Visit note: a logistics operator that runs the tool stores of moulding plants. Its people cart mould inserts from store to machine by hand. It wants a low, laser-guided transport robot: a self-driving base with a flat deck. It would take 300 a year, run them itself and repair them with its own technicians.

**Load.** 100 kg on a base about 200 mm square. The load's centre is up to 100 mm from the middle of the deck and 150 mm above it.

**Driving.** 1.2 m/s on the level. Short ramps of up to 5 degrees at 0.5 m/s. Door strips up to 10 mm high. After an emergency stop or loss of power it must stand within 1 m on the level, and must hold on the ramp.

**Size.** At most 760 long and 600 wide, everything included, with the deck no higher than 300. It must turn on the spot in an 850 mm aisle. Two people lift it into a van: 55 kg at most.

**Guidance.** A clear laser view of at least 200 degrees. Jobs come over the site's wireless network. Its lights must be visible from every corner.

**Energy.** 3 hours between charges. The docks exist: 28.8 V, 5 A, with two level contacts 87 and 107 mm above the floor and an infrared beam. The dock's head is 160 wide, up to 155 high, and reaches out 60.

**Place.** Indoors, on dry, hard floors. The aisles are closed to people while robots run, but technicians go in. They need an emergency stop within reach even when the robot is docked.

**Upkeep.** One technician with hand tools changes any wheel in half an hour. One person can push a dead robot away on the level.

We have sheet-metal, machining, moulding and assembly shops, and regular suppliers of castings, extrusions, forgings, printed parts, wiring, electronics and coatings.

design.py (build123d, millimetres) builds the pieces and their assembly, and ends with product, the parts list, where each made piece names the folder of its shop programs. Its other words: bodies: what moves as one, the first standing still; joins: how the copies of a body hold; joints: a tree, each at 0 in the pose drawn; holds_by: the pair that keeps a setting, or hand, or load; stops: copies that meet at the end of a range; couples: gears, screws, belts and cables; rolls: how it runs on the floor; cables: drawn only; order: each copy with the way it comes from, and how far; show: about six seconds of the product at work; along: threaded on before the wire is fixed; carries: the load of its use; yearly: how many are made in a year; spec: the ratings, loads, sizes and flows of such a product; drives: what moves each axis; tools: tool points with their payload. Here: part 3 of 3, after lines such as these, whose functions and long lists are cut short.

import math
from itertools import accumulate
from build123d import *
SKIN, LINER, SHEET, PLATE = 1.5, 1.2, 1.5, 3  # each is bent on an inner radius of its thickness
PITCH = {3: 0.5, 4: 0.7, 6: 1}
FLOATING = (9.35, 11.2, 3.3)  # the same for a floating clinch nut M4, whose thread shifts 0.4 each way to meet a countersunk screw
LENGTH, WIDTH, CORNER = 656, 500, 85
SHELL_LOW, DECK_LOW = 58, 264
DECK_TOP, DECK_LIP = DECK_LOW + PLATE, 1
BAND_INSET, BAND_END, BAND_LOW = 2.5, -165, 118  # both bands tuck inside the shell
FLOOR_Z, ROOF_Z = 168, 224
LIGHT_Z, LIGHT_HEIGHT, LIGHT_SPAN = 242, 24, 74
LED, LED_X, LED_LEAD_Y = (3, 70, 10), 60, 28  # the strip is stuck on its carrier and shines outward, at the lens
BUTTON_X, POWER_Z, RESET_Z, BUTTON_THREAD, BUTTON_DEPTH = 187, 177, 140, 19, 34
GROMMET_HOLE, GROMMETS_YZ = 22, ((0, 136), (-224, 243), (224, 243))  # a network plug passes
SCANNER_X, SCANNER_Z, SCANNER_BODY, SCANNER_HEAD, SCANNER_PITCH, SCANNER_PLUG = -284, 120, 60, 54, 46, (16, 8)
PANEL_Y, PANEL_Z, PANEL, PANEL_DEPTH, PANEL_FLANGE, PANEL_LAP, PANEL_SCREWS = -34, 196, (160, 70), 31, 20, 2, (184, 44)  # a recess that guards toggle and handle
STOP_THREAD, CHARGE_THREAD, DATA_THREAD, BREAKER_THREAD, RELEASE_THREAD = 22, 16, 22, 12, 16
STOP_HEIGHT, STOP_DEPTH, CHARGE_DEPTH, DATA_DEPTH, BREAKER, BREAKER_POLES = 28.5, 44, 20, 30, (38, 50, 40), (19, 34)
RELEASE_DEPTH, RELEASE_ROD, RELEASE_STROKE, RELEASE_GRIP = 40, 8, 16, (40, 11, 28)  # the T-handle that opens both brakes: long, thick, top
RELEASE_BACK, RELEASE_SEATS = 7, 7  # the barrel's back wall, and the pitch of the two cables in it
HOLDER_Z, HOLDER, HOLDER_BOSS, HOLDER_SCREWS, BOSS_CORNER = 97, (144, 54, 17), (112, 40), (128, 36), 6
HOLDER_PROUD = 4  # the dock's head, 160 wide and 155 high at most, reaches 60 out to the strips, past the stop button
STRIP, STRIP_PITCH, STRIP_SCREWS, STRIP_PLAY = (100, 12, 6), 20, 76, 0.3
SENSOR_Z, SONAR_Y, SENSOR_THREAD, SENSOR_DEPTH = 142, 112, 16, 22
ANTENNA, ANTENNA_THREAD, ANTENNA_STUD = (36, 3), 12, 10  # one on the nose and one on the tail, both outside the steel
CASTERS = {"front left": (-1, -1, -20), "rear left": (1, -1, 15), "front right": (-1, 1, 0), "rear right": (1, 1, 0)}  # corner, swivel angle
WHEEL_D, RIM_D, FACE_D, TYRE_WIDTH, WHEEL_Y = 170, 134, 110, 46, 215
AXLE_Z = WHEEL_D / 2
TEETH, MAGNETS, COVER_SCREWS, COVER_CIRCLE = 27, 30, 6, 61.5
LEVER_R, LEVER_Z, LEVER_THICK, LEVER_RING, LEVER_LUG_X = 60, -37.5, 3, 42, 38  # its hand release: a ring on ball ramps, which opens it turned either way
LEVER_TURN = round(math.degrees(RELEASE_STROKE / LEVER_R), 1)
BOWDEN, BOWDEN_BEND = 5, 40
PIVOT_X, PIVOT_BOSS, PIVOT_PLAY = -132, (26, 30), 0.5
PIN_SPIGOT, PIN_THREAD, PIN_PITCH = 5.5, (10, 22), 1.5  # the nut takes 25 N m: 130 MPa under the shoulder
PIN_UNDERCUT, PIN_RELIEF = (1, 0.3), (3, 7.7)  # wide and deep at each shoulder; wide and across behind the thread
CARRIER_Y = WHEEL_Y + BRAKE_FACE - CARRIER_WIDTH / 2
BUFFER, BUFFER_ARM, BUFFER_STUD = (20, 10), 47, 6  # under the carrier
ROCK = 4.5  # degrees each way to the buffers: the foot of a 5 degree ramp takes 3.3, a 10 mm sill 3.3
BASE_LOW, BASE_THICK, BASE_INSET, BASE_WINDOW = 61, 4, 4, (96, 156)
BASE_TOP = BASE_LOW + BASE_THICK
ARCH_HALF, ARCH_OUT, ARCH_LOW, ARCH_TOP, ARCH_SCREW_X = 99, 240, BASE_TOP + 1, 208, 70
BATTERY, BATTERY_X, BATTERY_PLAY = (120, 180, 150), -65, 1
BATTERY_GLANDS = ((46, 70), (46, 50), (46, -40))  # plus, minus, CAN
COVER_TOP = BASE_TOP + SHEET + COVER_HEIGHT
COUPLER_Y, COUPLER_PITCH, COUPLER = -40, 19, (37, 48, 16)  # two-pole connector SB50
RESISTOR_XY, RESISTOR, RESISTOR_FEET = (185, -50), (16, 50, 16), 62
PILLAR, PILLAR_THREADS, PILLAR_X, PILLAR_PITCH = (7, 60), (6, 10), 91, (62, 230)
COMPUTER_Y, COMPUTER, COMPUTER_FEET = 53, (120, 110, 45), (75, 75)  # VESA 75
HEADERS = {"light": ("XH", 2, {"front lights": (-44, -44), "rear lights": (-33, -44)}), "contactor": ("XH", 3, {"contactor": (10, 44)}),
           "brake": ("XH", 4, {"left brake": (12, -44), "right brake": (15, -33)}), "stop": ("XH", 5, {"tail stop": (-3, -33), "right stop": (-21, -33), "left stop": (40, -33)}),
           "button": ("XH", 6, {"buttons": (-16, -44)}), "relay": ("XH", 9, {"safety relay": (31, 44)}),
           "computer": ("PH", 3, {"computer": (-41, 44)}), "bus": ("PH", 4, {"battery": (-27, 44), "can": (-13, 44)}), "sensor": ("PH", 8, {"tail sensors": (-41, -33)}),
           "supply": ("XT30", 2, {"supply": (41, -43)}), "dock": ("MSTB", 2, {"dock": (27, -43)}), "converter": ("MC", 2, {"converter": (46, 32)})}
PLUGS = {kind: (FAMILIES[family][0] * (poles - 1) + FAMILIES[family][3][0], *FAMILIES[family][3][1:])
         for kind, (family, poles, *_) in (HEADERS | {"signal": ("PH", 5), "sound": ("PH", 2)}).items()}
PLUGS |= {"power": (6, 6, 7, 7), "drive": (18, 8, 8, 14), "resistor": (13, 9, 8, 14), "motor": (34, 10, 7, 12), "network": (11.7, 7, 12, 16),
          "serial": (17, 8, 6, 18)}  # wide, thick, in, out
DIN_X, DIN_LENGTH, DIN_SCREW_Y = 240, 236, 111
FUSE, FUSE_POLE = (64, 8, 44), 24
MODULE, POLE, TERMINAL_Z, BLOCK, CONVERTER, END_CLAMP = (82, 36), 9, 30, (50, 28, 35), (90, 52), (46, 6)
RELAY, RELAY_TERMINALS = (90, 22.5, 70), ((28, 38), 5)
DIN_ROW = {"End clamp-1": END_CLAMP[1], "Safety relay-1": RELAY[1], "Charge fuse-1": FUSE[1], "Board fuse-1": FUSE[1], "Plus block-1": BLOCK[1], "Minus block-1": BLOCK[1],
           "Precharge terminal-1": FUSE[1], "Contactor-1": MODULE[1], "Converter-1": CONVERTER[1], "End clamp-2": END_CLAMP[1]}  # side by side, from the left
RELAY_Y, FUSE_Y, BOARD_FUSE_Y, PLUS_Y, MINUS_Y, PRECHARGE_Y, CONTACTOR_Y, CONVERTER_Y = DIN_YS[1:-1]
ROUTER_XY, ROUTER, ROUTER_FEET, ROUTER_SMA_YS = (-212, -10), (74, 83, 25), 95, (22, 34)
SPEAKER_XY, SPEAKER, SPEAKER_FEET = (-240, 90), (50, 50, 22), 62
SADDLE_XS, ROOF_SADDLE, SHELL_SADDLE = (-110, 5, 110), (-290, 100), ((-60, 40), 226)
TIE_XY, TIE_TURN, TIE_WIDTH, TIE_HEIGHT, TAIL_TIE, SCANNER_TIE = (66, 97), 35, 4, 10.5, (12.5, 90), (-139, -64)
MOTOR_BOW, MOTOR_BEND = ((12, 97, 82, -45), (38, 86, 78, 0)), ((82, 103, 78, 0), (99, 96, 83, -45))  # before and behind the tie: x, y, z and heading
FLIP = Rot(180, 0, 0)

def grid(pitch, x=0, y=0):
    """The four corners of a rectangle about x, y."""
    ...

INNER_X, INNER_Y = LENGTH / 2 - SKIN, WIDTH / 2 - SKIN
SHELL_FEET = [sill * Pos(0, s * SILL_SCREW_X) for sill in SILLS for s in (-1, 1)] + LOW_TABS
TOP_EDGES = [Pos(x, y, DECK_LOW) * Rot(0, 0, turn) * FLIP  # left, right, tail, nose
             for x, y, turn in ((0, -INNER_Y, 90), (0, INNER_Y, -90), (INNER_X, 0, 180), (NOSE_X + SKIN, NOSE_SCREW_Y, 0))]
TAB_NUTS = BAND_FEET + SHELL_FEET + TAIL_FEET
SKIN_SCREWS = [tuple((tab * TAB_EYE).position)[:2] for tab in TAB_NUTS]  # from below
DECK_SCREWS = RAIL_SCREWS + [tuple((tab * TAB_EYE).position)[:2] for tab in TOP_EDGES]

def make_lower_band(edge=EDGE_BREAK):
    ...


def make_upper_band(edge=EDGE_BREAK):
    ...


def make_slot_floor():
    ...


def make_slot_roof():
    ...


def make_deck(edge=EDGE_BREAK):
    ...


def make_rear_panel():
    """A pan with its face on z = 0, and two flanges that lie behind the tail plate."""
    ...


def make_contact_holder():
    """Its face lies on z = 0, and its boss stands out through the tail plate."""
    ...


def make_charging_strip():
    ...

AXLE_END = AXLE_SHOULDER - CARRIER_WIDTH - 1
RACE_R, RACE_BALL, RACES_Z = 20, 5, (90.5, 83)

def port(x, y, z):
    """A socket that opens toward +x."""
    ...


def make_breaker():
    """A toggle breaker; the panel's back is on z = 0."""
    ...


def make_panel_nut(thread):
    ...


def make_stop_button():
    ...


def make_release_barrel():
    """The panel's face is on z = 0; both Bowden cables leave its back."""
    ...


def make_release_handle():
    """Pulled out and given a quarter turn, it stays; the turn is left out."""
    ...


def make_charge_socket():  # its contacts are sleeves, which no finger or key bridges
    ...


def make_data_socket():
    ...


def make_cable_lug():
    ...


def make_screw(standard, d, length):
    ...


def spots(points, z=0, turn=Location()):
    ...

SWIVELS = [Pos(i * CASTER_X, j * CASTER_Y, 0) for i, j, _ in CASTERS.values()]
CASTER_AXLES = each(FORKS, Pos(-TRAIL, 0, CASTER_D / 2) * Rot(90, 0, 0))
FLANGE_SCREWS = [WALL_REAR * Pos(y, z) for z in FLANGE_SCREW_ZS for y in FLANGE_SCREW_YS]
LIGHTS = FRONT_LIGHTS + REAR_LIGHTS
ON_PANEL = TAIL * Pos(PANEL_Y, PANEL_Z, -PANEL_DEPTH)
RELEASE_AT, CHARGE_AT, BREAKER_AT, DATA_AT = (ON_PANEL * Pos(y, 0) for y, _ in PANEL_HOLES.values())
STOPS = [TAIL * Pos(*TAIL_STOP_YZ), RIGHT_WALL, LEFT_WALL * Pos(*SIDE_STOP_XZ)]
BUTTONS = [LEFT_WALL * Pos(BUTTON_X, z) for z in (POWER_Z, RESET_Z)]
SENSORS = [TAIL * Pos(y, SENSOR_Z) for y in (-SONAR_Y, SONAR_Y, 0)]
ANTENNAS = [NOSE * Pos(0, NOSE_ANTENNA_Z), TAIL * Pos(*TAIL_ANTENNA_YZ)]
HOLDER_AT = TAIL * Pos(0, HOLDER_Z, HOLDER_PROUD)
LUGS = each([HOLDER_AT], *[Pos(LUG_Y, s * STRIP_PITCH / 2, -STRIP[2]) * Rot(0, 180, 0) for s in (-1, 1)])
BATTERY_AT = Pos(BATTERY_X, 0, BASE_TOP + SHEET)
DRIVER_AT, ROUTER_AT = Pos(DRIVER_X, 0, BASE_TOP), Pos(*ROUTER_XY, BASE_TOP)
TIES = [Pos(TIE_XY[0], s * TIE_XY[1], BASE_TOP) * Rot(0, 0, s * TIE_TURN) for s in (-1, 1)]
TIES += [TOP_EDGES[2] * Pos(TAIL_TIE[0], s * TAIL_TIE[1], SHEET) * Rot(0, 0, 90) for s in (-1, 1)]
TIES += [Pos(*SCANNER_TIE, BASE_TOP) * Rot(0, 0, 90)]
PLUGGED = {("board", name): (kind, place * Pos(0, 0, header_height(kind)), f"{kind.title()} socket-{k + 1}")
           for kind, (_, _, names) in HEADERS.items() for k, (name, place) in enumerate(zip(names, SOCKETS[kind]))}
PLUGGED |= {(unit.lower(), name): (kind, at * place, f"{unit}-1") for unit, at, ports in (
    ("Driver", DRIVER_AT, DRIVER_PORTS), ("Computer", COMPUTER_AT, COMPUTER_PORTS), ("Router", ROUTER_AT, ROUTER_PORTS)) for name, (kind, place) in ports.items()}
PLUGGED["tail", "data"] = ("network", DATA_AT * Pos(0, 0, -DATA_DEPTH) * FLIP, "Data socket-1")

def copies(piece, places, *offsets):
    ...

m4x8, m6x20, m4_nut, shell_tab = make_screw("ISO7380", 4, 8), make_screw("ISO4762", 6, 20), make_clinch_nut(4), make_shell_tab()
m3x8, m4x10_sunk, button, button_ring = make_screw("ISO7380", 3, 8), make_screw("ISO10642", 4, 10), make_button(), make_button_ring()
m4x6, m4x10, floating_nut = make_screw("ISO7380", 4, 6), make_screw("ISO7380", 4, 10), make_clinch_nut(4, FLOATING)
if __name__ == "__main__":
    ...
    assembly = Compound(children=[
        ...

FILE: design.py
        *copies(make_panel_nut(SENSOR_THREAD), SENSORS, Pos(0, 0, -SKIN) * FLIP),  # Sensor nut
        HOLDER_AT * make_contact_holder(),  # Contact holder-1
        *copies(make_charging_strip(), [HOLDER_AT], *spots([(0, -STRIP_PITCH / 2), (0, STRIP_PITCH / 2)], -STRIP[2])),  # Charging strip
        *copies(make_cable_lug(), LUGS),  # Cable lug
        *copies(m4x6, LUGS, Pos(0, 0, 0.8)),  # Lug screw
        *copies(make_screw("ISO7380", 4, 16), [HOLDER_AT], *spots(grid((STRIP_SCREWS, STRIP_PITCH)), -HOLDER[2], FLIP)),  # Strip screw
        *copies(m4x10, [HOLDER_AT], *spots(grid(HOLDER_SCREWS), -HOLDER_PROUD)),  # Holder screw
        ON_PANEL * make_rear_panel(),  # Rear panel-1
        *copies(m4_nut, [ON_PANEL], *spots(grid(PANEL_SCREWS), PANEL_DEPTH - SKIN - SHEET, FLIP)),  # Panel nut
        *copies(m4x6, [ON_PANEL], *spots(grid(PANEL_SCREWS), PANEL_DEPTH)),  # Panel screw
        BREAKER_AT * Pos(0, 0, -SHEET) * make_breaker(),  # Breaker-1
        BREAKER_AT * make_panel_nut(BREAKER_THREAD),  # Breaker nut-1
        *copies(make_stop_button(), STOPS),  # Stop button
        RELEASE_AT * make_release_barrel(),  # Release barrel-1
        RELEASE_AT * make_release_handle(),  # Release handle-1
        CHARGE_AT * make_charge_socket(),  # Charge socket-1
        DATA_AT * make_data_socket(),  # Data socket-1
        *copies(make_panel_nut(STOP_THREAD), [*STOPS, DATA_AT], Pos(0, 0, -SHEET) * FLIP),  # Large nut
        *copies(make_panel_nut(CHARGE_THREAD), [CHARGE_AT, RELEASE_AT], Pos(0, 0, -SHEET) * FLIP),  # Socket nut
        Pos(0, 0, BAND_LOW) * make_lower_band(),  # Lower band-1
        Pos(0, 0, FLOOR_Z) * make_slot_floor(),  # Slot floor-1
        Pos(0, 0, ROOF_Z) * make_upper_band(),  # Upper band-1
        Pos(0, 0, ROOF_Z) * make_slot_roof(),  # Slot roof-1
        *copies(m4_nut, FLANGE_SCREWS),  # Flange nut
        *copies(m4x6, FLANGE_SCREWS, Pos(0, 0, -2 * LINER) * FLIP),  # Flange screw
        *copies(m4x8, spots(SKIN_SCREWS[:2], BASE_LOW, FLIP)),  # Band screw
        Pos(0, 0, DECK_LOW) * make_deck(),  # Deck-1
        *copies(m4x10_sunk, spots(DECK_SCREWS, DECK_TOP - 0.02)),  # Deck screw
    ])


# ---- Harness
def back(unit, port_name, aside=0):
    """Where the lead leaves a plug."""
    kind, place, _ = PLUGGED[unit, port_name]
    return (place * Pos(aside, 0, PLUGS[kind][3])).position


def rise(port_name, z, aside=0):
    """A lead's first two points, up from a plug on the board."""
    start = back("board", port_name, aside)
    return start, (start.X, start.Y, z)


def leave(unit, port_name, run, aside=0):
    """A lead's last two points, level into a plug that faces the tail."""
    end = back(unit, port_name, aside)
    return end + (run, 0, 0), end


def behind(place, depth, run, aside=0):
    """A lead's last two points, into the back of a piece on a panel."""
    return [(place * Pos(aside, 0, -z)).position for z in (depth + run, depth)]


def light_end(light, way):
    """A lead's last two points, through the carrier to one end of a light strip."""
    return behind(light * port(LED_X, way * LED_LEAD_Y, 0), 0, 26)


def cable(d, colour, *corners, radius=None):
    """A cable on the frame, which rounds each corner on 3.3 diameters, or on the radius given."""
    p = [Vector(c) for c in corners]
    way = [(b - a).normalized() for a, b in zip(p, p[1:])]
    through = [(p[0], way[0])]
    for corner, a, b in zip(p[1:], way, way[1:]):
        run = (radius or 3.3 * d) * math.tan(math.radians(a.get_angle(b)) / 2)
        through += [(corner - a * run, a), (corner + b * run, b)]
    through.append((p[-1], way[-1]))
    return {"d": d, "finish": f"{colour} rubber", "through": [["frame", [round(v, 1) for v in at], [round(v, 3) for v in to]] for at, to in through]}

def motor_lead(side, s):
    """Out of the hollow axle, in a long free bow to its tie, and round into the driver."""
    tied = [(*(TIES[1] * Pos(end * TIE_WIDTH / 2, 0, TIE_HEIGHT)).position, TIE_TURN) for end in (-1, 1)]
    route = [(0, WHEEL_Y + AXLE_END, AXLE_Z, -90), *MOTOR_BOW, *tied, *MOTOR_BEND, (*back("driver", "right"), -90)]
    through = []
    for k, (x, y, z, heading) in enumerate(route):
        climb = 0
        if route[k] in MOTOR_BOW + MOTOR_BEND:
            climb = (route[k + 1][2] - route[k - 1][2]) / math.dist(route[k + 1][:2], route[k - 1][:2])
        way = Vector(math.cos(math.radians(heading)), s * math.sin(math.radians(heading)), climb).normalized()
        through.append(["frame" if k else f"{side} rocker", [round(v, 1) for v in (x, s * y, z)], [round(v, 3) for v in way]])
    return {"d": 7, "finish": "black rubber", "through": through}


def release_cable(side, s, *corners):
    """From the brake's lever through its lug and the slot of the arch, outside the rear post, to the handle."""
    y, z = s * (WHEEL_Y + LEVER_Z), AXLE_Z + LEVER_R
    lead = cable(BOWDEN, "black", (ARCH_HALF, y, z), *corners, *behind(RELEASE_AT, RELEASE_DEPTH, BOWDEN_BEND + 4, s * RELEASE_SEATS / 2), radius=BOWDEN_BEND)
    rod = (RELEASE_AT * Pos(s * RELEASE_SEATS / 2, 0, RELEASE_BACK - RELEASE_DEPTH)).position
    return lead | {"through": [[f"{side} lever", [BOWDEN, y, z], [1, 0, 0]], [f"{side} rocker", [LEVER_LUG_X + 3, y, z], [1, 0, 0]], *lead["through"], ["handle", list(rod), [1, 0, 0]]]}


def lug_lead(lug, y):
    """A lead's last points: under the recess, down beside the holder, along its back and into the slot."""
    end, x = (lug * Pos(18, 0, 2.4)).position, INNER_X + HOLDER_PROUD - HOLDER[2] - 4.5
    return (x, y, 150), (x, y, end.Z), (x, end.Y - 30, end.Z), end - (0, 5, 0), end


def down(x, y, top, z):
    """A lead's last two points, down into a terminal of the switchgear."""
    return (DIN_X + x, y, z), (DIN_X + x, y, BASE_TOP + top - 4)


def fuse_hole(y, side, z):
    return down(side * FUSE_POLE, y, FUSE[2], z)


def block_hole(y, row, side, z):
    return down(12 * row - 18, y + 6 * side, BLOCK[2], z)


def relay_hole(row, side, z):
    (inner, outer), y = RELAY_TERMINALS
    return down((-outer, -inner, inner, outer)[row], RELAY_Y + side * y, RELAY[2], z)


def breaker_pole(side, level, run):
    return behind(BREAKER_AT * Pos(side * BREAKER_POLES[0] / 2, level * BREAKER_POLES[1] / 2), SHEET + BREAKER[2] - 4, run)


def lane(y, z, *xs):
    """A straight run through the wire saddles of a side rail."""
    return [(x, y, z) for x in xs]


def resistor_lead(s):
    x, y, z = RESISTOR_XY[0], RESISTOR_XY[1] + s * RESISTOR[1] / 2, BASE_TOP + 11
    turn, end = leave("driver", "resistor", 18, 4 * s)
    return cable(2.5, "white", (x, y, z), (x, y + 10 * s, z), (turn.X, y + 10 * s, turn.Z), turn, end)


TERMINAL, FRONT, REAR = BASE_TOP + TERMINAL_Z, DIN_X - MODULE[0] / 2 + 4, DIN_X + MODULE[0] / 2 - 4
LEAD_Z, SOCKET_END, PLUG_END = COVER_TOP + COUPLER[2] / 2, COUPLER_Y - COUPLER[1] / 2, COUPLER_Y + COUPLER[1] / 2 + 33
GLANDS = [(BATTERY_AT * Pos(x, y, BATTERY[2] + 6)).position for x, y in BATTERY_GLANDS]
POLE_Y, SCANNER_LOW, SCANNER_LEAD = CONTACTOR_Y - POLE, SCANNER_Z - SCANNER_PLUG[1], GROMMETS_YZ[0][1]
SMAS = [ROUTER_AT * port(ROUTER[0] / 2, y, 12) * FLIP for y in ROUTER_SMA_YS]
POWER_LEADS = [
    # Battery, breaker, blocks, contactor and driver
    cable(4.5, "red", GLANDS[0], GLANDS[0] + (0, 0, 24), (BATTERY_X - 8, GLANDS[0].Y, LEAD_Z), (BATTERY_X - 8, PLUG_END, LEAD_Z)),
    cable(4.5, "black", GLANDS[1], GLANDS[1] + (0, 0, 24), (BATTERY_X + 8, GLANDS[1].Y, LEAD_Z), (BATTERY_X + 8, PLUG_END, LEAD_Z)),
    cable(4.5, "red", (BATTERY_X - 8, SOCKET_END, LEAD_Z), (BATTERY_X - 8, -108, LEAD_Z), *lane(-140, 199, BATTERY_X - 8, 149), (203, -110, 232), *breaker_pole(-1, 1, 34)),
    cable(4.5, "black", (BATTERY_X + 8, SOCKET_END, LEAD_Z), (BATTERY_X + 8, -100, LEAD_Z), *lane(-132, 199, BATTERY_X + 8, 145), (195, -101, 219), *breaker_pole(1, 1, 44)),
    cable(4.5, "red", *breaker_pole(-1, -1, 22)[::-1], *block_hole(PLUS_Y, 2, 1, 140)),
    cable(4.5, "black", *breaker_pole(1, -1, 22)[::-1], *block_hole(MINUS_Y, 1, 1, 140)),
    cable(4.5, "red", *block_hole(PLUS_Y, 3, 1, 124)[::-1], (298, -10, 124), (298, POLE_Y, TERMINAL), (REAR, POLE_Y, TERMINAL)),
    cable(4.5, "red", (FRONT, POLE_Y, TERMINAL), (198, POLE_Y, TERMINAL), *leave("driver", "supply", 11, 5)),
    cable(4.5, "black", *block_hole(MINUS_Y, 0, 1, 122)[::-1], (182, -6, 122), *leave("driver", "supply", 30, -5)),
    resistor_lead(-1), resistor_lead(1),
    cable(2.5, "orange", *relay_hole(2, 1, 150)[::-1], *fuse_hole(PRECHARGE_Y, 1, 150)),
    cable(2.5, "orange", *fuse_hole(PRECHARGE_Y, -1, 130)[::-1], (189, 10, 130), (189, POLE_Y, TERMINAL + 3.6), (FRONT, POLE_Y, TERMINAL + 3.6)),
    # Board and charging
    cable(2.5, "red", *block_hole(PLUS_Y, 2, -1, 128)[::-1], *fuse_hole(BOARD_FUSE_Y, 1, 128)),
    cable(2.5, "red", *rise("supply", 166, 2), *fuse_hole(BOARD_FUSE_Y, -1, 112)),
    cable(2.5, "black", *rise("supply", 170, -2), *block_hole(MINUS_Y, 0, -1, 170)),
    cable(3, "red", *rise("dock", 175, 2), (240, -101, 175), *lug_lead(LUGS[1], -66)),
    cable(3, "black", *rise("dock", 180, -2), (240, -108, 180), *lug_lead(LUGS[0], -74)),
    cable(3, "red", *behind(CHARGE_AT, CHARGE_DEPTH, 14, -2)[::-1], *fuse_hole(FUSE_Y, 1, 160)),
    cable(3, "red", *fuse_hole(FUSE_Y, -1, 135)[::-1], *block_hole(PLUS_Y, 1, -1, 135)),
    cable(3, "black", *behind(CHARGE_AT, CHARGE_DEPTH, 22, 2)[::-1], *block_hole(MINUS_Y, 2, -1, 140)),
    # Converter, computer, router and scanner
    cable(4, "grey", *rise("converter", 172), (205, 27, 172), (300, CONVERTER_Y, 150), (300, CONVERTER_Y, TERMINAL), (REAR + 4, CONVERTER_Y, TERMINAL)),
    cable(4, "grey", (FRONT - 4, CONVERTER_Y + 14, TERMINAL), (182, CONVERTER_Y + 14, TERMINAL), *leave("computer", "supply", 30)),
    cable(4, "grey", (FRONT - 4, CONVERTER_Y, TERMINAL), (174, CONVERTER_Y, TERMINAL), (172, 114, 116), *lane(137, 187, 170, -153), (-152, 60, 115), *leave("router", "supply", 17)),
    cable(4, "grey", (FRONT - 4, CONVERTER_Y - 14, TERMINAL), (160, CONVERTER_Y - 14, TERMINAL), (160, 120, 105), *lane(138, 199, 190, -160), (-156, 90, 150),
          (-156, 3, SCANNER_LEAD), (-200, 3, SCANNER_LEAD), (-240, 3, 94), (SCANNER_X, 3, 94), (SCANNER_X, 3, SCANNER_LOW))]
SIGNAL_LEADS = [
    # Drives
    motor_lead("left", -1), motor_lead("right", 1),
    cable(3, "brown", back("driver", "left", 12), back("driver", "left", 12) + (0, -20, 0), (147, -98, 90), (146, -88, 186), *rise("left brake", 190)[::-1]),
    cable(3, "brown", back("driver", "right", -12), back("driver", "right", -12) + (0, 20, 0), (146, 97, 104), (146, -80, 104), (146, -80, 180), *rise("right brake", 184)[::-1]),
    cable(3.5, "blue", *rise("can", 192), (160, -10, 192), *leave("driver", "can", 18)),
    cable(3.5, "blue", GLANDS[2], GLANDS[2] + (0, 0, 18), *rise("battery", 238)[::-1]),
    release_cable("left", -1, (212, -184, 150)), release_cable("right", 1, (212, 184, 150)),
    # Stop circuit and buttons
    cable(4, "yellow", *rise("tail stop", 226), *behind(STOPS[0], STOP_DEPTH, 45)),
    cable(4, "yellow", *rise("right stop", 232), (90, 100, 232), (90, INNER_Y - 12, SHELL_SADDLE[1]), (-85, INNER_Y - 12, SHELL_SADDLE[1]), (-95, 176, 222), *behind(STOPS[1], STOP_DEPTH, 30)),
    cable(4, "yellow", *rise("left stop", 230), (90, 12 - INNER_Y, SHELL_SADDLE[1]), (-85, 12 - INNER_Y, SHELL_SADDLE[1]), (-95, -176, 222), *behind(STOPS[2], STOP_DEPTH, 30)),
    cable(5, "orange", *rise("safety relay", 180), *relay_hole(0, 1, 180)),
    cable(3, "orange", *relay_hole(0, -1, 150)[::-1], (160, -50, 150), *leave("driver", "enable", 16)),
    cable(3, "orange", *relay_hole(3, 1, 156)[::-1], *down(MODULE[0] / 2 - 10, POLE_Y, 50, 156)),
    cable(3, "orange", *rise("contactor", 186), (150, -4, 186), *down(10 - MODULE[0] / 2, POLE_Y, 50, 160)),
    cable(3.5, "grey", *rise("buttons", 215, 3), (180, -117, 214.5), (190, -160, 200), *behind(BUTTONS[0], BUTTON_DEPTH, 26)),
    cable(3.5, "grey", *rise("buttons", 222, -3), (172, -130, 222), (182, -150, 130), *behind(BUTTONS[1], BUTTON_DEPTH, 20)),
    # The tail's sensors
    cable(3, "black", *rise("tail sensors", 196, 5), (120, -112, 196), (220, -120, 190), *behind(SENSORS[0], SENSOR_DEPTH, 24)),
    cable(3, "black", *rise("tail sensors", 222, -5), (190, 60, 222), (250, SONAR_Y + 6, 190), *behind(SENSORS[1], SENSOR_DEPTH, 26)),
    cable(3, "black", *rise("tail sensors", 212), (180, 0, 212), (235, 8, 200), (250, 4, 160), *behind(SENSORS[2], SENSOR_DEPTH, 16)),
    # Lights
    cable(3.5, "white", *rise("front lights", 188), *lane(-136, 188, back("board", "front lights").X, -131), (-131, -136, 228), (-131, *GROMMETS_YZ[1]), (-200, *GROMMETS_YZ[1]),
          (-228, -196, LIGHT_Z), *light_end(LIGHTS[0], 1)),
    cable(3.5, "white", *light_end(LIGHTS[0], -1)[::-1], *light_end(LIGHTS[1], 1)),
    cable(3.5, "white", *rise("rear lights", 238), (190, -140, 238), *light_end(LIGHTS[2], -1)),
    cable(3.5, "white", *light_end(LIGHTS[2], 1)[::-1], *[(INNER_X - TAIL_TIE[0], s * 135, DECK_LOW - SHEET - TIE_HEIGHT) for s in (-1, 1)], *light_end(LIGHTS[3], -1)),
    # Computer, network, speaker and antennas
    cable(3.5, "grey", *rise("computer", 199), (163, 23, 198), *leave("computer", "board", 18)),
    cable(5, "blue", *leave("computer", "service", 30)[::-1], *behind(DATA_AT, DATA_DEPTH + PLUGS["network"][3], 30)),
    cable(5, "blue", *leave("computer", "router", 24)[::-1], (176, 90, 188), *lane(130, 188, 176, -138), (-138, 60, 120), *leave("router", "computer", 20)),
    cable(5, "blue", (SCANNER_X, -2.5, SCANNER_LOW), (SCANNER_X, -2.5, 94), (-240, -2.5, 94), (-200, -2.5, SCANNER_LEAD), (-140, -2.5, SCANNER_LEAD),
          (SCANNER_TIE[0], -96, 120), (SCANNER_TIE[0], -96, 73.5), *leave("router", "scanner", 20)),
    cable(3, "grey", *leave("computer", "sound", 16)[::-1], (152, 60, 199), *lane(130, 199, 152, -132), (-132, 55, 150), (-132, 50, 84),
          (SPEAKER_XY[0], 50, 80), (SPEAKER_XY[0], SPEAKER_XY[1] - SPEAKER[1] / 2, 80)),
    cable(3, "black", *behind(ANTENNAS[0], ANTENNA_STUD, 20)[::-1], (-295, 60, 233), (-295, 125, 233), (-205, *GROMMETS_YZ[2]), (-131, *GROMMETS_YZ[2]), (-131, 120, 226),
          (-146, 20, 200), *behind(SMAS[0], 12, 16)),
    cable(3, "black", *behind(ANTENNAS[1], ANTENNA_STUD, 30)[::-1], *lane(143, 189, 200, -162), (-162, 70, 105), *behind(SMAS[1], 12, 14))]


# ---- Lists for the product
def of(name, *numbers):
    return [f"{name}-{n}" for n in numbers]


def lot(name, count, k=0):
    """The k-th set of so many copies."""
    return of(name, *range(k * count + 1, (k + 1) * count + 1))


def parts(counts, k):
    return [copy for name, count in counts.items() for copy in lot(name, count, k)]


def put(names, way=(0, 0, 1), travel=40):
    return {"put": [names] if isinstance(names, str) else names, "from": [round(v, 4) for v in way], "travel": travel}


def group(name, first, *steps):
    return {"group": name, "steps": [{"put": [first]}, *steps]}


def made(name, material, finish, **more):
    return {name: {"folder": name.lower().replace(" ", "_"), "material": material, "finish": finish, **more}}


def bought(name, what, finish, material, grams, **more):
    return {name: {"bought": what, "finish": finish, "material": material, "grams": grams, **more}}


def connector(kind, family, poles, *halves):
    """The plug of one kind and, if it has one on the board, its socket."""
    (name, amps, colour), what = CONNECTORS[family], {"socket": "board header", "plug": "keyed plug"}
    return {f"{kind.title()} {half}": {"bought": f"{what[half]} {name}, {poles} poles, {amps} A", "finish": f"{colour} plastic", "material": "PA6", "grams": round(0.04 * amps * poles, 1)}
            for half in halves}


def thread(male, d, pitch, z0, z1, places=((0, 0),)):
    return [{"male": male, "d": d, "pitch": pitch, "from": [x, y, z0], "to": [x, y, z1]} for x, y in places]


def in_plugs(kind):
    return [(f"{kind.title()} plug-{n + 1}", place, socket) for n, (_, place, socket) in enumerate(p for p in PLUGGED.values() if p[0] == kind)]


BELOW, NOSEWARD, TAILWARD, LEFTWARD, RIGHTWARD = (0, 0, -1), (-1, 0, 0), (1, 0, 0), (0, -1, 0), (0, 1, 0)
DRIVE_SIDES = (("left", -1), ("right", 1))
ALL_PLUGS = [plug for kind in PLUGS for plug in in_plugs(kind)]
ON_BOARD = [socket for (unit, _), (_, _, socket) in PLUGGED.items() if unit == "board"]
MOTOR_FIXED = {"Motor axle": 1, "Stator": 1, "Windings": 1, "Sensor board": 1, "Bearing inner ring": 2, "Brake": 1}
MOTOR_TURNING = {"Motor shell": 1, "Magnet ring": 1, "Motor cover": 1, "Motor screw": COVER_SCREWS, "Encoder ring": 1, "Bearing outer ring": 2, "Brake disc": 1, "Wheel cap": 1, "Tyre": 1}
ROCKER_PARTS = {"Wheel carrier": 1, "Bush": 2, "Dowel": 2, "Caster arm": 1, "Arm screw": 4, "Axle clamp": 1, "Clamp screw": 4}
PLATE_PARTS = {"Caster plate": 1, "Caster screw": 4}
FORK_PARTS, CASTER_WHEEL_PARTS = {"Caster fork": 1, "Caster race": 2, "Caster axle": 1}, {"Caster hub": 1, "Caster bearing": 2, "Caster tyre": 1}
NUT_PLACES = dict(zip(lot("Tab nut", len(TAB_NUTS)) + lot("Deck nut", len(TOP_EDGES)), TAB_NUTS + TOP_EDGES))
NUTS_IN = {"Side angle-1": ["Deck nut-1"], "Side angle-2": ["Deck nut-2"], "Tail angle-1": ["Deck nut-3"], "Deck tab-1": ["Deck nut-4"],
           "Band tab-1": ["Tab nut-1"], "Band tab-2": ["Tab nut-2"], "Sill-1": of("Tab nut", 3, 4), "Sill-2": of("Tab nut", 5, 6),
           **{tab: of("Tab nut", 7 + k) for k, tab in enumerate(lot("Shell tab", 2) + lot("Tail tab", 2))}}
ON_SHELL = [copy for copy in NUTS_IN if not copy.startswith(("Band", "Deck", "Tail tab"))]
HUB_MOTOR = ("servo hub motor 6.5 inch, 24 V 200 W, 6 N m rated, 16 peak, direct drive, with Hall sensors, 1024-line encoder "
             "and spring-applied brake 10 N m, 24 V 12 W, with hand release and its switch")
RELEASE = "twist-lock T-handle with two Bowden cables, 16 mm stroke, M16 barrel"
CONNECTORS = {"XH": ("JST XH", 3, "white"), "PH": ("JST PH", 2, "white"), "XT30": ("XT30", 15, "yellow"),
              "MSTB": ("MSTB 5.08", 12, "green"), "MC": ("MC 3.81", 8, "green")}  # name, amperes, colour
CASTER = "swivel caster 75 mm, 70 kg, double ball race"
POWER_BUTTON, RESET_BUTTON = "latching push button 19 mm, 24 V 3 A, with blue ring light", "momentary push button 19 mm, 24 V 3 A"
FRAME_STEEL, SKIN_STEEL, ALUMINIUM, SHEET_ALUMINIUM = "mild steel S235", "steel DC01", "aluminium 6061-T6", "aluminium 5052-H32"
PIN_STEEL, ARM_STEEL = "alloy steel 42CrMo4", "structural steel S355"
BLACK, WHITE, BAND = "#1c1c1e paint", "#f2f2f2 paint", "#2a2a2c paint"


def facing(place, axis=(0, 0, 1)):
    return tuple((place * Pos(*axis)).position - place.position)


def drive_unit(k, side, s):
    """A rocker is built on the bench, dropped between its cheeks and pinned; its motor goes in, and comes out, from below."""
    outward, bushes = (0, s, 0), lot("Bush", 2, k)
    return [group(f"{side} rocker", f"Wheel carrier-{k + 1}", put(bushes[0], LEFTWARD, 20), put(bushes[1], RIGHTWARD, 20), put(lot("Dowel", 2, k), travel=15),
                  put(f"Caster arm-{k + 1}", travel=15), put(lot("Arm screw", 4, k), travel=25)),
            {"put": [f"@{side} rocker"], "path": [[0, 0, 30], [0, 120 * s, 0]]}, put(f"Pivot pin-{k + 1}", outward, 140),
            put(f"Pivot washer-{k + 1}", (0, -s, 0), 20), put(f"Pivot nut-{k + 1}", (0, -s, 0), 20), {"put": [f"Top buffer-{k + 1}"], "path": [[0, 0, -7], [0, 120 * s, 0]]},
            put(f"{side.title()} arch-1", outward, 100), put(lot("Arch screw", 2, k), outward, 100),
            put(parts(MOTOR_FIXED | MOTOR_TURNING | {"Release lever": 1}, k), BELOW, 130), put(f"Axle clamp-{k + 1}", BELOW), put(lot("Clamp screw", 4, k), BELOW, 25)]


def with_nuts(*names):
    """Tabs, sills and angles get their clinch nuts before they are welded on."""
    steps = []
    for copy in names:
        place = NUT_PLACES[NUTS_IN[copy][0]]
        steps += [group(f"{copy} with nuts", copy, put(NUTS_IN[copy], facing(place), 25)), put(f"@{copy} with nuts", facing(place, TAILWARD), 30)]
    return steps


def lights(*numbers):
    """Each strip is stuck on its carrier and screwed behind its lens; then the lens is bonded in."""
    steps = []
    for n in numbers:
        inward, outward = facing(LIGHTS[n - 1], NOSEWARD), facing(LIGHTS[n - 1], TAILWARD)
        steps += [group(f"lamp {n}", f"Light carrier-{n}", put(f"Light strip-{n}", outward, 10), put(f"Lens-{n}", outward, 20), put(lot("Light screw", 2, n - 1), inward, 10)),
                  put(f"@lamp {n}", inward, 30)]
    return steps


# The frame, the shell and each band are powder coated after their last weld, before anything is screwed or bonded to them
ORDER = [
    {"put": ["Base plate-1"]},
    *[step for k in range(2) for step in (group(f"seat {k + 1}", f"Caster seat-{k + 1}", put(lot("Seat nut", 4, k), travel=10)), put(f"@seat {k + 1}"))],
    put(lot("Inner cheek", 2) + lot("Outer cheek", 2)), put(lot("Buffer seat", 2)), put(lot("Post", 4)), put("Side rail-1", RIGHTWARD), put("Side rail-2", LEFTWARD),
    group("front rail", "Cross rail-1", put(lot("Rail nut", 2), BELOW, 25), {"put": lot("Wall nut", 3), "path": [[10, 0, 0], [0, 0, -20]]}), put("@front rail"),
    group("rear rail", "Cross rail-2", put(lot("Rail nut", 2, 1), BELOW, 25)), put("@rear rail"), put(lot("Buffer", 2)),
    *[step for k, (side, s) in enumerate(DRIVE_SIDES) for step in drive_unit(k, side, s)],
    *[put(parts({"Caster plate": 1} | FORK_PARTS | CASTER_WHEEL_PARTS, k), BELOW, 60) for k in range(4)], put(lot("Caster screw", 16), BELOW, 115),
    put("Driver-1", travel=210), put(lot("Driver screw", 4), travel=15), put(lot("Lead tie", 2), travel=20), {"put": ["Lead tie-5"], "path": [[0, 0, 20], [40, 0, 0], [0, 0, 200]]},
    *[{"put": [name], "path": [[55 * round(v) for v in facing(place)], [0, 0, 200]]} for name, place, socket in ALL_PLUGS if socket == "Driver-1"],
    put("Braking resistor-1", travel=210), put(lot("Resistor screw", 2), travel=15),
    group("switchgear", "Mounting rail-1", *[put(name, RIGHTWARD, 220) for name in DIN_ROW]),
    put("@switchgear", travel=210), put(lot("Rail screw", 2), travel=15),
    put(["Router-1", "Speaker-1"], travel=60), put(lot("Nose screw", 4), travel=15),
    *[{"put": [name], "path": [[60, 0, 0], [0, 0, 200]]} for name, _, socket in ALL_PLUGS if socket == "Router-1"],
    group("board", "Interface board-1", put(ON_BOARD, travel=15)),
    group("shelf", "Shelf-1", put(lot("Standoff", 6), BELOW, 15), put("Computer-1"), put(lot("Computer screw", 4), BELOW, 15), put("@board"), put(lot("Board screw", 6), travel=15)),
    group("cover", "Battery cover-1", put(lot("Cover nut", 2), BELOW, 15), put(lot("Battery pad", 2), BELOW, 160), put("Battery socket-1"), put(lot("Socket screw", 2), travel=25)),
    put("Battery tray-1", travel=210), put("Battery-1", travel=210),
    put("@cover", travel=210), put(lot("Cover screw", 4), travel=15), put(lot("Wire saddle", 3), RIGHTWARD, 10), put(lot("Wire saddle", 3, 1), LEFTWARD, 10),
    put(lot("Pillar", 4), travel=210), put("@shelf", travel=160), put(lot("Shelf screw", 4), travel=15),
    *[{"put": [name], "path": [[60, 0, 0], [0, 0, 130]]} for name, _, socket in ALL_PLUGS if socket == "Computer-1"],
    put([name for name, _, socket in ALL_PLUGS if socket in ON_BOARD], travel=60),
    group("wall", "Slot wall-1", put(lot("Flange nut", 8), TAILWARD, 10)), {"put": ["@wall"], "path": [[-3, 0, 0], [0, 0, 210]]},
    put(lot("Lower wall screw", 2), travel=15), put(lot("Upper wall screw", 3), NOSEWARD, 15), put(lot("Grommet", 3), NOSEWARD, 15),
    group("panel", "Rear panel-1", put(lot("Panel nut", 4), NOSEWARD, 40), put(["Charge socket-1", "Data socket-1"], TAILWARD, 80),
          put(["Release barrel-1", "Release handle-1"], TAILWARD, 80), put(["Large nut-4", *lot("Socket nut", 2)], NOSEWARD, 50),
          put("Breaker-1", NOSEWARD, 30), put("Breaker nut-1", TAILWARD, 35), *[put(name, NOSEWARD, 15) for name, _, socket in ALL_PLUGS if socket == "Data socket-1"]),
    group("tail", "Tail plate-1", put(lot("Lap nut", 4), NOSEWARD, 10), *with_nuts("Tail tab-1", "Tail tab-2"),
          put([*lot("Sonar", 2), "Dock sensor-1", "Antenna-2", "Stop button-1"], TAILWARD, 50), put([*lot("Sensor nut", 3), "Antenna nut-2", "Large nut-1"], NOSEWARD, 50),
          group("contacts", "Contact holder-1", put(lot("Charging strip", 2), TAILWARD, 10), put(lot("Strip screw", 4), NOSEWARD, 20),
                put(lot("Cable lug", 2), NOSEWARD, 15), put(lot("Lug screw", 2), NOSEWARD, 20)),
          put("@contacts", NOSEWARD, 20), put(lot("Holder screw", 4), TAILWARD, 15), put("@panel", NOSEWARD, 40), put(lot("Panel screw", 4), TAILWARD, 15)),
    put("@tail", TAILWARD, 190), put(lot("Tail screw", 2), BELOW, 15),
    *[{"put": [f"Tail screw-{n}"], "path": [[0, 15 * s, 0], [35, 0, 0], [0, 0, 60]]} for n, s in ((3, 1), (4, -1))],
    # The chassis is now wired. All that the shell carries hangs on four plugs of the board: buttons, both side stops and rear lights
    group("shell", "Shell-1", *with_nuts(*ON_SHELL), *lights(3, 4), put(of("Wire saddle", 9, 10), LEFTWARD, 10), put(of("Wire saddle", 11, 12), RIGHTWARD, 10), put(of("Lead tie", 3, 4), BELOW, 10),
          put(["Power button-1", "Power button ring-1"], LEFTWARD), put(["Reset button-1", "Reset button ring-1"], LEFTWARD), put(lot("Button nut", 2), RIGHTWARD),
          put("Stop button-2", RIGHTWARD, 50), put("Large nut-2", LEFTWARD, 50), put("Stop button-3", LEFTWARD, 50), put("Large nut-3", RIGHTWARD, 50)),
    put("@shell", travel=215), put(lot("Shell screw", len(SHELL_FEET)), BELOW, 15), put(lot("Lap screw", 4), TAILWARD, 15),
    group("lower band", "Slot floor-1", put("Lower band-1", NOSEWARD, 170), *with_nuts("Band tab-1", "Band tab-2")),
    {"put": ["@lower band"], "path": [[0, 0, 60], [-170, 0, 0]]}, put(lot("Flange screw", 4), NOSEWARD, 160), put(lot("Band screw", 2), BELOW, 15),
    group("upper band", "Slot roof-1", put("Upper band-1", NOSEWARD, 170), *with_nuts("Deck tab-1"), *lights(1, 2), put(of("Wire saddle", 7, 8)),
          put("Antenna-1", NOSEWARD, 20), put("Antenna nut-1", TAILWARD, 20)),
    put("@upper band", NOSEWARD, 170), put(lot("Flange screw", 4, 1), NOSEWARD, 160),
    group("scanner", "Scanner bracket-1", put("Scanner-1"), put(lot("Scanner screw", 4), BELOW, 70), put(lot("Levelling washer", 4), travel=10)),
    put("@scanner", BELOW, 150), put(lot("Levelling screw", 4), BELOW, 15),
    put("Battery plug-1", RIGHTWARD, 15), put("Deck-1"), put(lot("Deck screw", len(DECK_SCREWS)), travel=15)]

JOINS = [
    # MIG fillets on the frame, TIG seams round the slot's plates, spot welds on tabs, sills and angles
    *[["Base plate-1", copy, "weld"] for copy in lot("Caster seat", 2) + lot("Post", 4) + lot("Inner cheek", 2) + lot("Outer cheek", 2)],
    *[[f"Post-{post}", copy, "weld"] for post, foot, cross, side in ((1, "Outer cheek", 1, 1), (2, "Outer cheek", 1, 2), (3, "Caster seat", 2, 1), (4, "Caster seat", 2, 2))
      for copy in (f"{foot}-{side}", f"Cross rail-{cross}", f"Side rail-{side}")],
    *[[f"Inner cheek-{n}", f"Buffer seat-{n}", "weld"] for n in (1, 2)], *[["Tail plate-1", tab, "weld"] for tab in lot("Tail tab", 2)],
    ["Lower band-1", "Slot floor-1", "weld"], ["Upper band-1", "Slot roof-1", "weld"],
    *[["Shell-1", copy, "weld"] for copy in ON_SHELL],
    ["Upper band-1", "Deck tab-1", "weld"], *[["Lower band-1", tab, "weld"] for tab in lot("Band tab", 2)],
    # Self-clinching nuts and standoffs are held by the sheet that flows into their groove
    *[[nut, f"Caster seat-{k + 1}", "press"] for k in range(2) for nut in lot("Seat nut", 4, k)],
    *[[nut, f"Cross rail-{k + 1}", "press"] for k in range(2) for nut in lot("Rail nut", 2, k)],
    *[[nut, copy, "press"] for copy, nuts in NUTS_IN.items() for nut in nuts],
    *[[copy, sheet, "press"] for sheet, some in (("Cross rail-1", lot("Wall nut", 3)), ("Slot wall-1", lot("Flange nut", 8)), ("Rear panel-1", lot("Panel nut", 4)),
                                                 ("Battery cover-1", lot("Cover nut", 2)), ("Shelf-1", lot("Standoff", 6)), ("Tail plate-1", lot("Lap nut", 4))) for copy in some],
    # The rockers' press fits
    *[[copy, f"Wheel carrier-{k + 1}", "press"] for k in range(2) for copy in lot("Bush", 2, k) + lot("Dowel", 2, k)],
    # The lenses are bonded; the other glued pieces are self-adhesive
    *[[f"Lens-{n}", "Upper band-1" if n < 3 else "Shell-1", "glue"] for n in range(1, 5)],
    *[[f"Light strip-{n}", f"Light carrier-{n}", "glue"] for n in range(1, 5)],
    *[[saddle, f"Side rail-{k + 1}", "glue"] for k in range(2) for saddle in lot("Wire saddle", 3, k)],
    *[[copy, face, "glue"] for face, some in (("Slot roof-1", of("Wire saddle", 7, 8)), ("Shell-1", of("Wire saddle", 9, 10, 11, 12)), ("Tail angle-1", of("Lead tie", 3, 4)),
                                              ("Base plate-1", of("Lead tie", 1, 2, 5)), ("Battery cover-1", lot("Battery pad", 2))) for copy in some],
    # Spring clips on the top-hat rail
    *[[unit, "Mounting rail-1", "clamp"] for unit in DIN_ROW],
    # Headers on the board
    *[[socket, "Interface board-1", "solder"] for socket in ON_BOARD],
    # Plugs are held by their latches and contact springs
    *[[name, socket, "press"] for name, _, socket in ALL_PLUGS], ["Battery plug-1", "Battery socket-1", "press"]]

product = {
    "name": "Laser-guided transport robot, 100 kg",
    "yearly": 300,
    "pieces": {
        **made("Base plate", FRAME_STEEL, BLACK), **made("Caster seat", FRAME_STEEL, BLACK), **made("Post", FRAME_STEEL, BLACK),
        **made("Cross rail", FRAME_STEEL, BLACK), **made("Side rail", FRAME_STEEL, BLACK), **made("Deck", FRAME_STEEL, "#121214 paint"),
        **made("Shell", SKIN_STEEL, WHITE), **made("Shell tab", SKIN_STEEL, WHITE), **made("Sill", SKIN_STEEL, WHITE),
        **made("Side angle", SKIN_STEEL, WHITE), **made("Tail angle", SKIN_STEEL, WHITE), **made("Rear panel", SKIN_STEEL, BLACK),
        **made("Tail plate", SKIN_STEEL, WHITE), **made("Tail tab", SKIN_STEEL, WHITE, folder="shell_tab"),
        **made("Band tab", SKIN_STEEL, BAND, folder="shell_tab"), **made("Deck tab", SKIN_STEEL, BAND),
        **made("Lower band", SKIN_STEEL, BAND), **made("Slot floor", SKIN_STEEL, BAND), **made("Slot wall", SKIN_STEEL, BAND),
        **made("Upper band", SKIN_STEEL, BAND), **made("Slot roof", SKIN_STEEL, BAND), **made("Lens", "PC", "#0a50ff plastic"),
        **made("Wheel carrier", ALUMINIUM, "aluminium"), **made("Axle clamp", ALUMINIUM, "aluminium"),
        **made("Inner cheek", FRAME_STEEL, BLACK), **made("Outer cheek", FRAME_STEEL, BLACK), **made("Caster arm", ARM_STEEL, BLACK),
        **made("Buffer seat", FRAME_STEEL, BLACK),
        **made("Pivot pin", PIN_STEEL, "blackened steel", threads=thread(True, PIN_THREAD[0], PIN_PITCH, -PIN_SPIGOT - PIN_RELIEF[0], -PIN_THREAD[1])),
        **made("Left arch", SHEET_ALUMINIUM, "aluminium"), **made("Right arch", SHEET_ALUMINIUM, "aluminium"), **made("Light carrier", SHEET_ALUMINIUM, "aluminium"),
        **made("Battery tray", SHEET_ALUMINIUM, "aluminium"), **made("Battery cover", SHEET_ALUMINIUM, "aluminium"),
        **made("Shelf", SHEET_ALUMINIUM, "aluminium"), **made("Scanner bracket", SKIN_STEEL, "zinc steel"),
        **made("Contact holder", "acetal (POM)", "black plastic"), **made("Charging strip", "brass C260", "nickel"), **made("Interface board", "FR4", "green plastic"),
        **bought("Motor axle", HUB_MOTOR, "steel", "steel", 160), **bought("Stator", HUB_MOTOR, "blackened steel", "steel", 570),
        **bought("Windings", HUB_MOTOR, "copper", "copper", 260), **bought("Sensor board", HUB_MOTOR, "green plastic", "FR4", 6),
        **bought("Bearing inner ring", HUB_MOTOR, "steel", "steel", 13), **bought("Bearing outer ring", HUB_MOTOR, "steel", "steel", 24),
        **bought("Magnet ring", HUB_MOTOR, "steel", "steel", 340), **bought("Encoder ring", HUB_MOTOR, "dark grey plastic", "ferrite", 9),
        **bought("Motor shell", HUB_MOTOR, "#141a24 paint", "aluminium", 540), **bought("Motor cover", HUB_MOTOR, "#141a24 paint", "aluminium", 127),
        **bought("Motor screw", HUB_MOTOR, "zinc steel", "steel", 1.3), **bought("Wheel cap", HUB_MOTOR, "#e4e6e8 paint", "aluminium", 53),
        **bought("Tyre", HUB_MOTOR, "black rubber", "rubber", 450),
        **bought("Brake", HUB_MOTOR, "blackened steel", "steel", 750), **bought("Brake disc", HUB_MOTOR, "dark grey plastic", "phenolic laminate", 15),
        **bought("Release lever", HUB_MOTOR, "zinc steel", "steel", 40),
        **bought("Release barrel", RELEASE, "zinc steel", "steel", 42, threads=thread(True, RELEASE_THREAD, 1, 0, -12)), **bought("Release handle", RELEASE, "black plastic", "PA6", 25),
        **bought("Caster plate", CASTER, "zinc steel", "steel", 250), **bought("Caster race", CASTER, "steel", "steel", 8),
        **bought("Caster fork", CASTER, "zinc steel", "steel", 150), **bought("Caster axle", CASTER, "zinc steel", "steel", 42),
        **bought("Caster bearing", CASTER, "steel", "steel", 12), **bought("Caster hub", CASTER, "#d4a52c paint", "PA6", 44),
        **bought("Caster tyre", CASTER, "black rubber", "rubber", 80),
        **bought("Bush", "flanged bronze bush 16 x 20 x 16, oil-filled", "bronze", "sintered bronze", 16),
        **bought("Buffer", "rubber buffer 20 x 10 with M6 stud", "black rubber", "rubber", 7, threads=thread(True, 6, PITCH[6], 0, -BUFFER_STUD)),
        **bought("Top buffer", "rubber buffer 20 x 25 with M6 stud", "black rubber", "rubber", 13, threads=thread(True, 6, PITCH[6], 0, -BUFFER_STUD)),
        **bought("Levelling washer", "rubber washer 4.3 x 12 x 4, 60 Shore A", "black rubber", "rubber EPDM", 0.5),
        **bought("Pillar", "hexagon pillar M4 x 60, male and female", "zinc steel", "steel", 19,
                 threads=thread(True, 4, PITCH[4], 0, -PILLAR_THREADS[0]) + thread(False, 4, PITCH[4], PILLAR[1], PILLAR[1] - PILLAR_THREADS[1])),
        **{name: bought(name, "floating self-clinching nut M4", "zinc steel", "steel", 2, threads=thread(False, 4, PITCH[4], -0.9, FLOATING[2]))[name] for name in ("Rail nut", "Deck nut")},
        **bought("Battery", "LiFePO4 battery pack 25.6 V 20 Ah, with protection board (30 A, 60 A peak) that reports by CAN, fuse and thermistor", "#1f4fa8 plastic", "lithium cells", 4500),
        **bought("Battery pad", "self-adhesive EPDM foam pad 70 x 25 x 8", "black foam", "foam", 3),
        **bought("Battery socket", "two-pole battery connector SB50, 50 A", "#3f62c8 plastic", "PC", 35),
        **bought("Battery plug", "two-pole battery connector SB50, 50 A, on the pack's leads", "#3f62c8 plastic", "PC", 35),
        **bought("Driver", "two-channel servo driver 24 V, 2 x 15 A, 30 A peak, CANopen, with enable input and brake chopper", "#23262b paint", "aluminium", 430),
        **bought("Braking resistor", "wirewound resistor 4.7 ohm 50 W in an aluminium case", "#c9a23a paint", "aluminium", 32),
        **bought("Computer", "fanless navigation computer 12 V 15 W, with RS-232 and speaker output", "aluminium", "aluminium", 620, threads=thread(False, 4, 0.7, 0, 9, grid(COMPUTER_FEET))),
        **bought("Router", "wireless router 12 V 4 W, for two antennas", "#40454c paint", "steel", 220),
        **bought("Antenna", "flat antenna 2.4 and 5 GHz for metal panels, M12 stud", "black plastic", "ABS", 12, threads=thread(True, ANTENNA_THREAD, 1, 0, -ANTENNA_STUD)),
        **bought("Sonar", "ultrasonic range sensor M16, 5 V 15 mA, 30 to 1500 mm", "black plastic", "ABS", 12, threads=thread(True, SENSOR_THREAD, 1, 0, -SENSOR_DEPTH)),
        **bought("Dock sensor", "two-channel infrared dock receiver M16, 5 V 5 mA", "black plastic", "ABS", 10, threads=thread(True, SENSOR_THREAD, 1, 0, -SENSOR_DEPTH)),
        **bought("Speaker", "boxed speaker 8 ohm 3 W", "black plastic", "ABS", 45),
        **bought("Scanner", "2D time-of-flight laser scanner 25 m, 12 V 3 W, Ethernet", "#16161a plastic", "PC", 260,
                 threads=thread(False, 3, 0.5, 0, 8, grid((SCANNER_PITCH, SCANNER_PITCH)))),
        **bought("Mounting rail", "top-hat rail EN 60715 35 x 7.5 x 236", "zinc steel", "steel", 80),
        **bought("Breaker", "two-pole DC toggle circuit breaker 25 A for panels, M12 neck", "black plastic", "PA6", 130, threads=thread(True, BREAKER_THREAD, 1, 0, 9)),
        **{name: bought(name, "push-in fuse terminal with 7.5 A blade fuse and rail clip", "black plastic", "PA6", 20)[name] for name in ("Charge fuse", "Board fuse")},
        **bought("Precharge terminal", "push-in component terminal with resistor 22 ohm 5 W, diode 3 A and rail clip", "grey plastic", "PA6", 20),
        **bought("Safety relay", "two-channel emergency stop relay 24 V 2 W (19 to 30 V), 3 NO 6 A, monitored reset and feedback loop, with rail clip", "yellow plastic", "PA6", 150),
        **bought("Contactor", "DC contactor 40 A, coil 24 V 2 W (18 to 32 V), with mirror contact and rail clip", "light grey plastic", "PA6", 210),
        **bought("Converter", "DC converter 24 V (18 to 36 V) to 12 V 5 A with rail clip", "#33373d plastic", "PC", 215),
        **bought("Plus block", "push-in distribution block 41 A, red, with rail clip", "red plastic", "PA6", 35),
        **bought("Minus block", "push-in distribution block 41 A, blue, with rail clip", "blue plastic", "PA6", 35),
        **bought("End clamp", "end stop with rail clip", "grey plastic", "PA6", 6),
        **bought("Power button", POWER_BUTTON, "stainless steel", "stainless steel", 24, threads=thread(True, BUTTON_THREAD, 1, 0, -18)),
        **bought("Power button ring", POWER_BUTTON, "#2a50ff plastic", "PC", 0.1),
        **bought("Reset button", RESET_BUTTON, "stainless steel", "stainless steel", 24, threads=thread(True, BUTTON_THREAD, 1, 0, -18)),
        **bought("Reset button ring", RESET_BUTTON, "#3a2622 plastic", "PC", 0.1),
        **bought("Stop button", "latching emergency stop button 22 mm, 2 NC, 24 V 3 A", "red plastic", "PA6", 50, threads=thread(True, STOP_THREAD, 1, 0, -16)),
        **bought("Charge socket", "two-pole charging socket GX16, female, 10 A", "nickel", "brass", 14, threads=thread(True, CHARGE_THREAD, 1, 0, -12)),
        **bought("Data socket", "RJ45 panel coupler 22 mm", "black plastic", "PA6", 16, threads=thread(True, DATA_THREAD, 1, 0, -16)),

        **{name: bought(name, f"panel nut M{d} x 1", "nickel", "brass", d / 5, threads=thread(False, d, 1, 0, 3))[name]
           for name, d in (("Button nut", BUTTON_THREAD), ("Large nut", STOP_THREAD), ("Socket nut", CHARGE_THREAD), ("Antenna nut", ANTENNA_THREAD),
                           ("Sensor nut", SENSOR_THREAD), ("Breaker nut", BREAKER_THREAD))},
        **bought("Light strip", "flexible blue LED strip 24 V 0.8 W, constant current to 30 V, self-adhesive", "#7fd0ff plastic", "PVC", 3),
        **{name: piece for kind, (family, poles, _) in HEADERS.items() for name, piece in connector(kind, family, poles, "socket", "plug").items()},
        **connector("signal", "PH", 5, "plug"), **connector("sound", "PH", 2, "plug"),
        **bought("Power plug", "keyed plug JST VH, 2 poles, 10 A", "white plastic", "PA6", 1),
        **bought("Drive plug", "keyed terminal plug, 2 poles, 41 A", "green plastic", "PA6", 9), **bought("Resistor plug", "keyed terminal plug, 2 poles, 20 A", "green plastic", "PA6", 6),
        **bought("Motor plug", "keyed motor plug, 3 poles 30 A, 4 poles for the brake and its switch, and 9 signal poles", "green plastic", "PA6", 14),
        **bought("Network plug", "RJ45 plug with boot", "blue plastic", "PC", 3), **bought("Serial plug", "D-sub plug DE-9 with hood", "grey plastic", "PA6", 8),
        **bought("Cable lug", "crimp ring terminal M4", "tin", "copper", 1), **bought("Grommet", "rubber grommet 22 x 18", "black rubber", "rubber", 1.5),
        **bought("Wire saddle", "self-adhesive wire saddle 22 x 20", "white plastic", "PA6", 2),
        **bought("Lead tie", "self-adhesive tie mount 19 x 19 with cable tie", "black plastic", "PA6", 2),
        # Screws in metal are set with medium threadlocker, which the joins leave out
        **{name: {"bought": what, "finish": "zinc steel"} for what, names in {
            "ISO10642 M4x10": ["Deck screw"], "ISO4762 M3x20": ["Socket screw"], "ISO4762 M6x12": ["Caster screw"], "ISO4762 M6x20": ["Clamp screw", "Arm screw"],
            "ISO7380 M3x8": ["Board screw", "Scanner screw"],
            "ISO7380 M4x6": ["Rail screw", "Nose screw", "Arch screw", "Resistor screw", "Lower wall screw", "Panel screw", "Flange screw", "Lug screw", "Lap screw"],
            "ISO7380 M4x8": ["Driver screw", "Computer screw", "Shelf screw", "Cover screw", "Upper wall screw", "Shell screw", "Band screw", "Tail screw"],
            "ISO7380 M4x10": ["Holder screw", "Levelling screw"], "ISO7380 M4x16": ["Strip screw"], "TAPPING 2.2x6.5": ["Light screw"],
            "ISO7040 M10": ["Pivot nut"], "ISO7089 M10": ["Pivot washer"],
            "CLINCH M3": ["Cover nut"], "CLINCH M4": ["Wall nut", "Tab nut", "Panel nut", "Flange nut", "Lap nut"], "CLINCH M6": ["Seat nut"],
            "STANDOFF M3x8": ["Standoff"], "ISO2338 5x12": ["Dowel"]}.items() for name in names}},
    "bodies": {
        "frame": ["Base plate-1"],
        **{f"{side} rocker": parts(ROCKER_PARTS | MOTOR_FIXED, k) + parts(PLATE_PARTS, 2 * k) for k, (side, _) in enumerate(DRIVE_SIDES)},
        **{f"{side} wheel": parts(MOTOR_TURNING, k) for k, (side, _) in enumerate(DRIVE_SIDES)},
        **{f"{side} lever": [f"Release lever-{k + 1}"] for k, (side, _) in enumerate(DRIVE_SIDES)}, "handle": ["Release handle-1"],
        **{f"{name} fork": parts(FORK_PARTS, k) for k, name in enumerate(CASTERS)},
        **{f"{name} roller": parts(CASTER_WHEEL_PARTS, k) for k, name in enumerate(CASTERS)}},
    "joins": JOINS,
    "joints": [
        *[{"name": f"{side} suspension", "type": "hinge", "on": "frame", "moves": f"{side} rocker", "at": [PIVOT_X, s * CARRIER_Y, AXLE_Z], "axis": [0, 1, 0],
           "range": [-ROCK, ROCK]} for side, s in DRIVE_SIDES],
        *[{"name": f"{side} drive", "type": "hinge", "on": f"{side} rocker", "moves": f"{side} wheel", "at": [0, s * WHEEL_Y, AXLE_Z], "axis": [0, -1, 0]} for side, s in DRIVE_SIDES],
        *[{"name": f"{name} swivel", "type": "hinge", "on": f"{name.split()[1]} rocker" if name.startswith("front") else "frame", "moves": f"{name} fork",
           "at": (swivel * Pos(0, 0, RACES_Z[0])).position, "axis": [0, 0, 1]} for name, swivel in zip(CASTERS, SWIVELS)],
        *[{"name": f"{name} caster", "type": "hinge", "on": f"{name} fork", "moves": f"{name} roller", "at": axle.position, "axis": facing(axle)}
          for name, axle in zip(CASTERS, CASTER_AXLES)],
        {"name": "brake release", "type": "slide", "on": "frame", "moves": "handle", "at": RELEASE_AT.position, "axis": TAILWARD, "range": [0, RELEASE_STROKE],
         "holds_by": ["Release barrel-1", "Release handle-1"]},
        *[{"name": f"{side} release", "type": "hinge", "on": f"{side} rocker", "moves": f"{side} lever", "at": [0, s * (WHEEL_Y + LEVER_Z), AXLE_Z], "axis": [0, 1, 0],
           "range": [0, LEVER_TURN]} for side, s in DRIVE_SIDES]],
    "couples": [{"follows": f"{side} release", "drive": "brake release", "ratio": LEVER_TURN / RELEASE_STROKE, "cable": True} for side, _ in DRIVE_SIDES],
    # The buffers give about 1 degree more under a knock
    "stops": [{"joint": f"{side} suspension", "at": at, "between": [f"Wheel carrier-{k + 1}", f"{buffer}-{k + 1}"]}
              for k, (side, _) in enumerate(DRIVE_SIDES) for at, buffer in ((-ROCK, "Top buffer"), (ROCK, "Buffer"))],
    # 1.2 m/s on the 170 mm wheel is 810 degrees a second. The brakes close when they lose their supply, and their 2 x 10 N m give 235 N.
    "drives": [{"joint": f"{side} drive", "by": [f"Stator-{k + 1}", f"Magnet ring-{k + 1}"], "rated": 6, "peak": 16, "speed": 810, "brake": True}
               for k, (side, _) in enumerate(DRIVE_SIDES)],
    "rolls": {"along": [-1, 0, 0], "wheels": [[f"{side} drive", f"Tyre-{k + 1}"] for k, (side, _) in enumerate(DRIVE_SIDES)]
              + [[f"{name} caster", f"Caster tyre-{k + 1}"] for k, name in enumerate(CASTERS)]},
    "tools": [{"on": "Deck-1", "at": [0, 0, DECK_TOP], "payload_kg": 100}],
    "carries": [{"on": ["Deck-1"], "newtons": 1000}],
    # Supply rails
    #   25.6 V, 25 A: battery, SB50 connector, two-pole breaker on the tail (the main switch), plus and minus blocks; 4 mm2 leads.
    #   25.6 V drives, 16 A rated, 40 A peak: plus block, contactor, driver; 4 mm2 leads. Over 30 V the driver's chopper feeds the braking resistor (190 W).
    #   25.6 V control, 7.5 A: plus block, board fuse, "supply" plug; 1 mm2 leads. The power button pulls in the board's relay, which feeds the rest.
    #   25.6 V safe, 2 A: board, two contacts of the safety relay in series, back to the board; it feeds contactor coil, precharge and brakes.
    #   12 V, 5 A: "converter" plug, converter; one two-core lead each to computer, router and scanner.
    #   5 V, 0.5 A and 3.3 V, 0.2 A: regulators on the board, for its controller, inertial sensor, line drivers and the tail's sensors.
    #   Charging, 28.8 V 5 A: strips, "dock" plug, 7.5 A fuse and blocking diode on the board, so the strips are dead off the dock; or socket, charge fuse, blocks.
    # Loads and inputs
    #   Each hub motor with its Hall sensors, encoder and thermistor: one driver channel, by the 7 mm lead through its axle.
    #   Each brake, 0.5 A, and the switch of its hand release: four cores of that lead, which go on from the motor plug to the board. The brake relay is its only feed.
    #   The T-handle on the tail opens both brakes without any supply, to push the robot on the level; while it is out, the stop circuit is open.
    #   Stop circuit: each channel of the safety relay runs, by the board, through one NC contact of each stop button and one brake's release switch.
    #   That relay also opens the driver's enable input, and closes again only by the reset button, and only if the contactor's mirror contact says that it has dropped.
    #   Contactor: the board closes it 0.3 s after the safety relay, when the precharge terminal has filled the driver's capacitors.
    #   Driver and battery: CAN from the board. Board: RS-232 from the computer. Scanner and computer: Ethernet to the router, which has a lead to each antenna.
    #   Power and reset button: one plug of the board.
    #   Two sonars and the dock sensor: one plug, and a board input each; the board stops a reverse move at an echo, unless the dock's beam is seen.
    #   Lights: one switch on the board, and a chain each for the front and the rear pair. Speaker: the computer's audio output.
    # A lead of several cores is one cable; the scanner's and the antennas' leads end in screw connectors
    "cables": POWER_LEADS + SIGNAL_LEADS,
    "order": ORDER,
    "show": [{"light": True, "seconds": 0.5}, {"move": {"roll": -500}, "seconds": 1.8},
             {"move": {f"{name} swivel": 180 - angle for name, (_, _, angle) in CASTERS.items()}, "seconds": 0.7},
             {"move": {"roll": 600}, "seconds": 3}],
    "spec": {"grams": 42000, "size": [None, WIDTH + 2 * STOP_HEIGHT, DECK_TOP], "volts": 25.6, "watts": 150, "run_hours": 3},
}
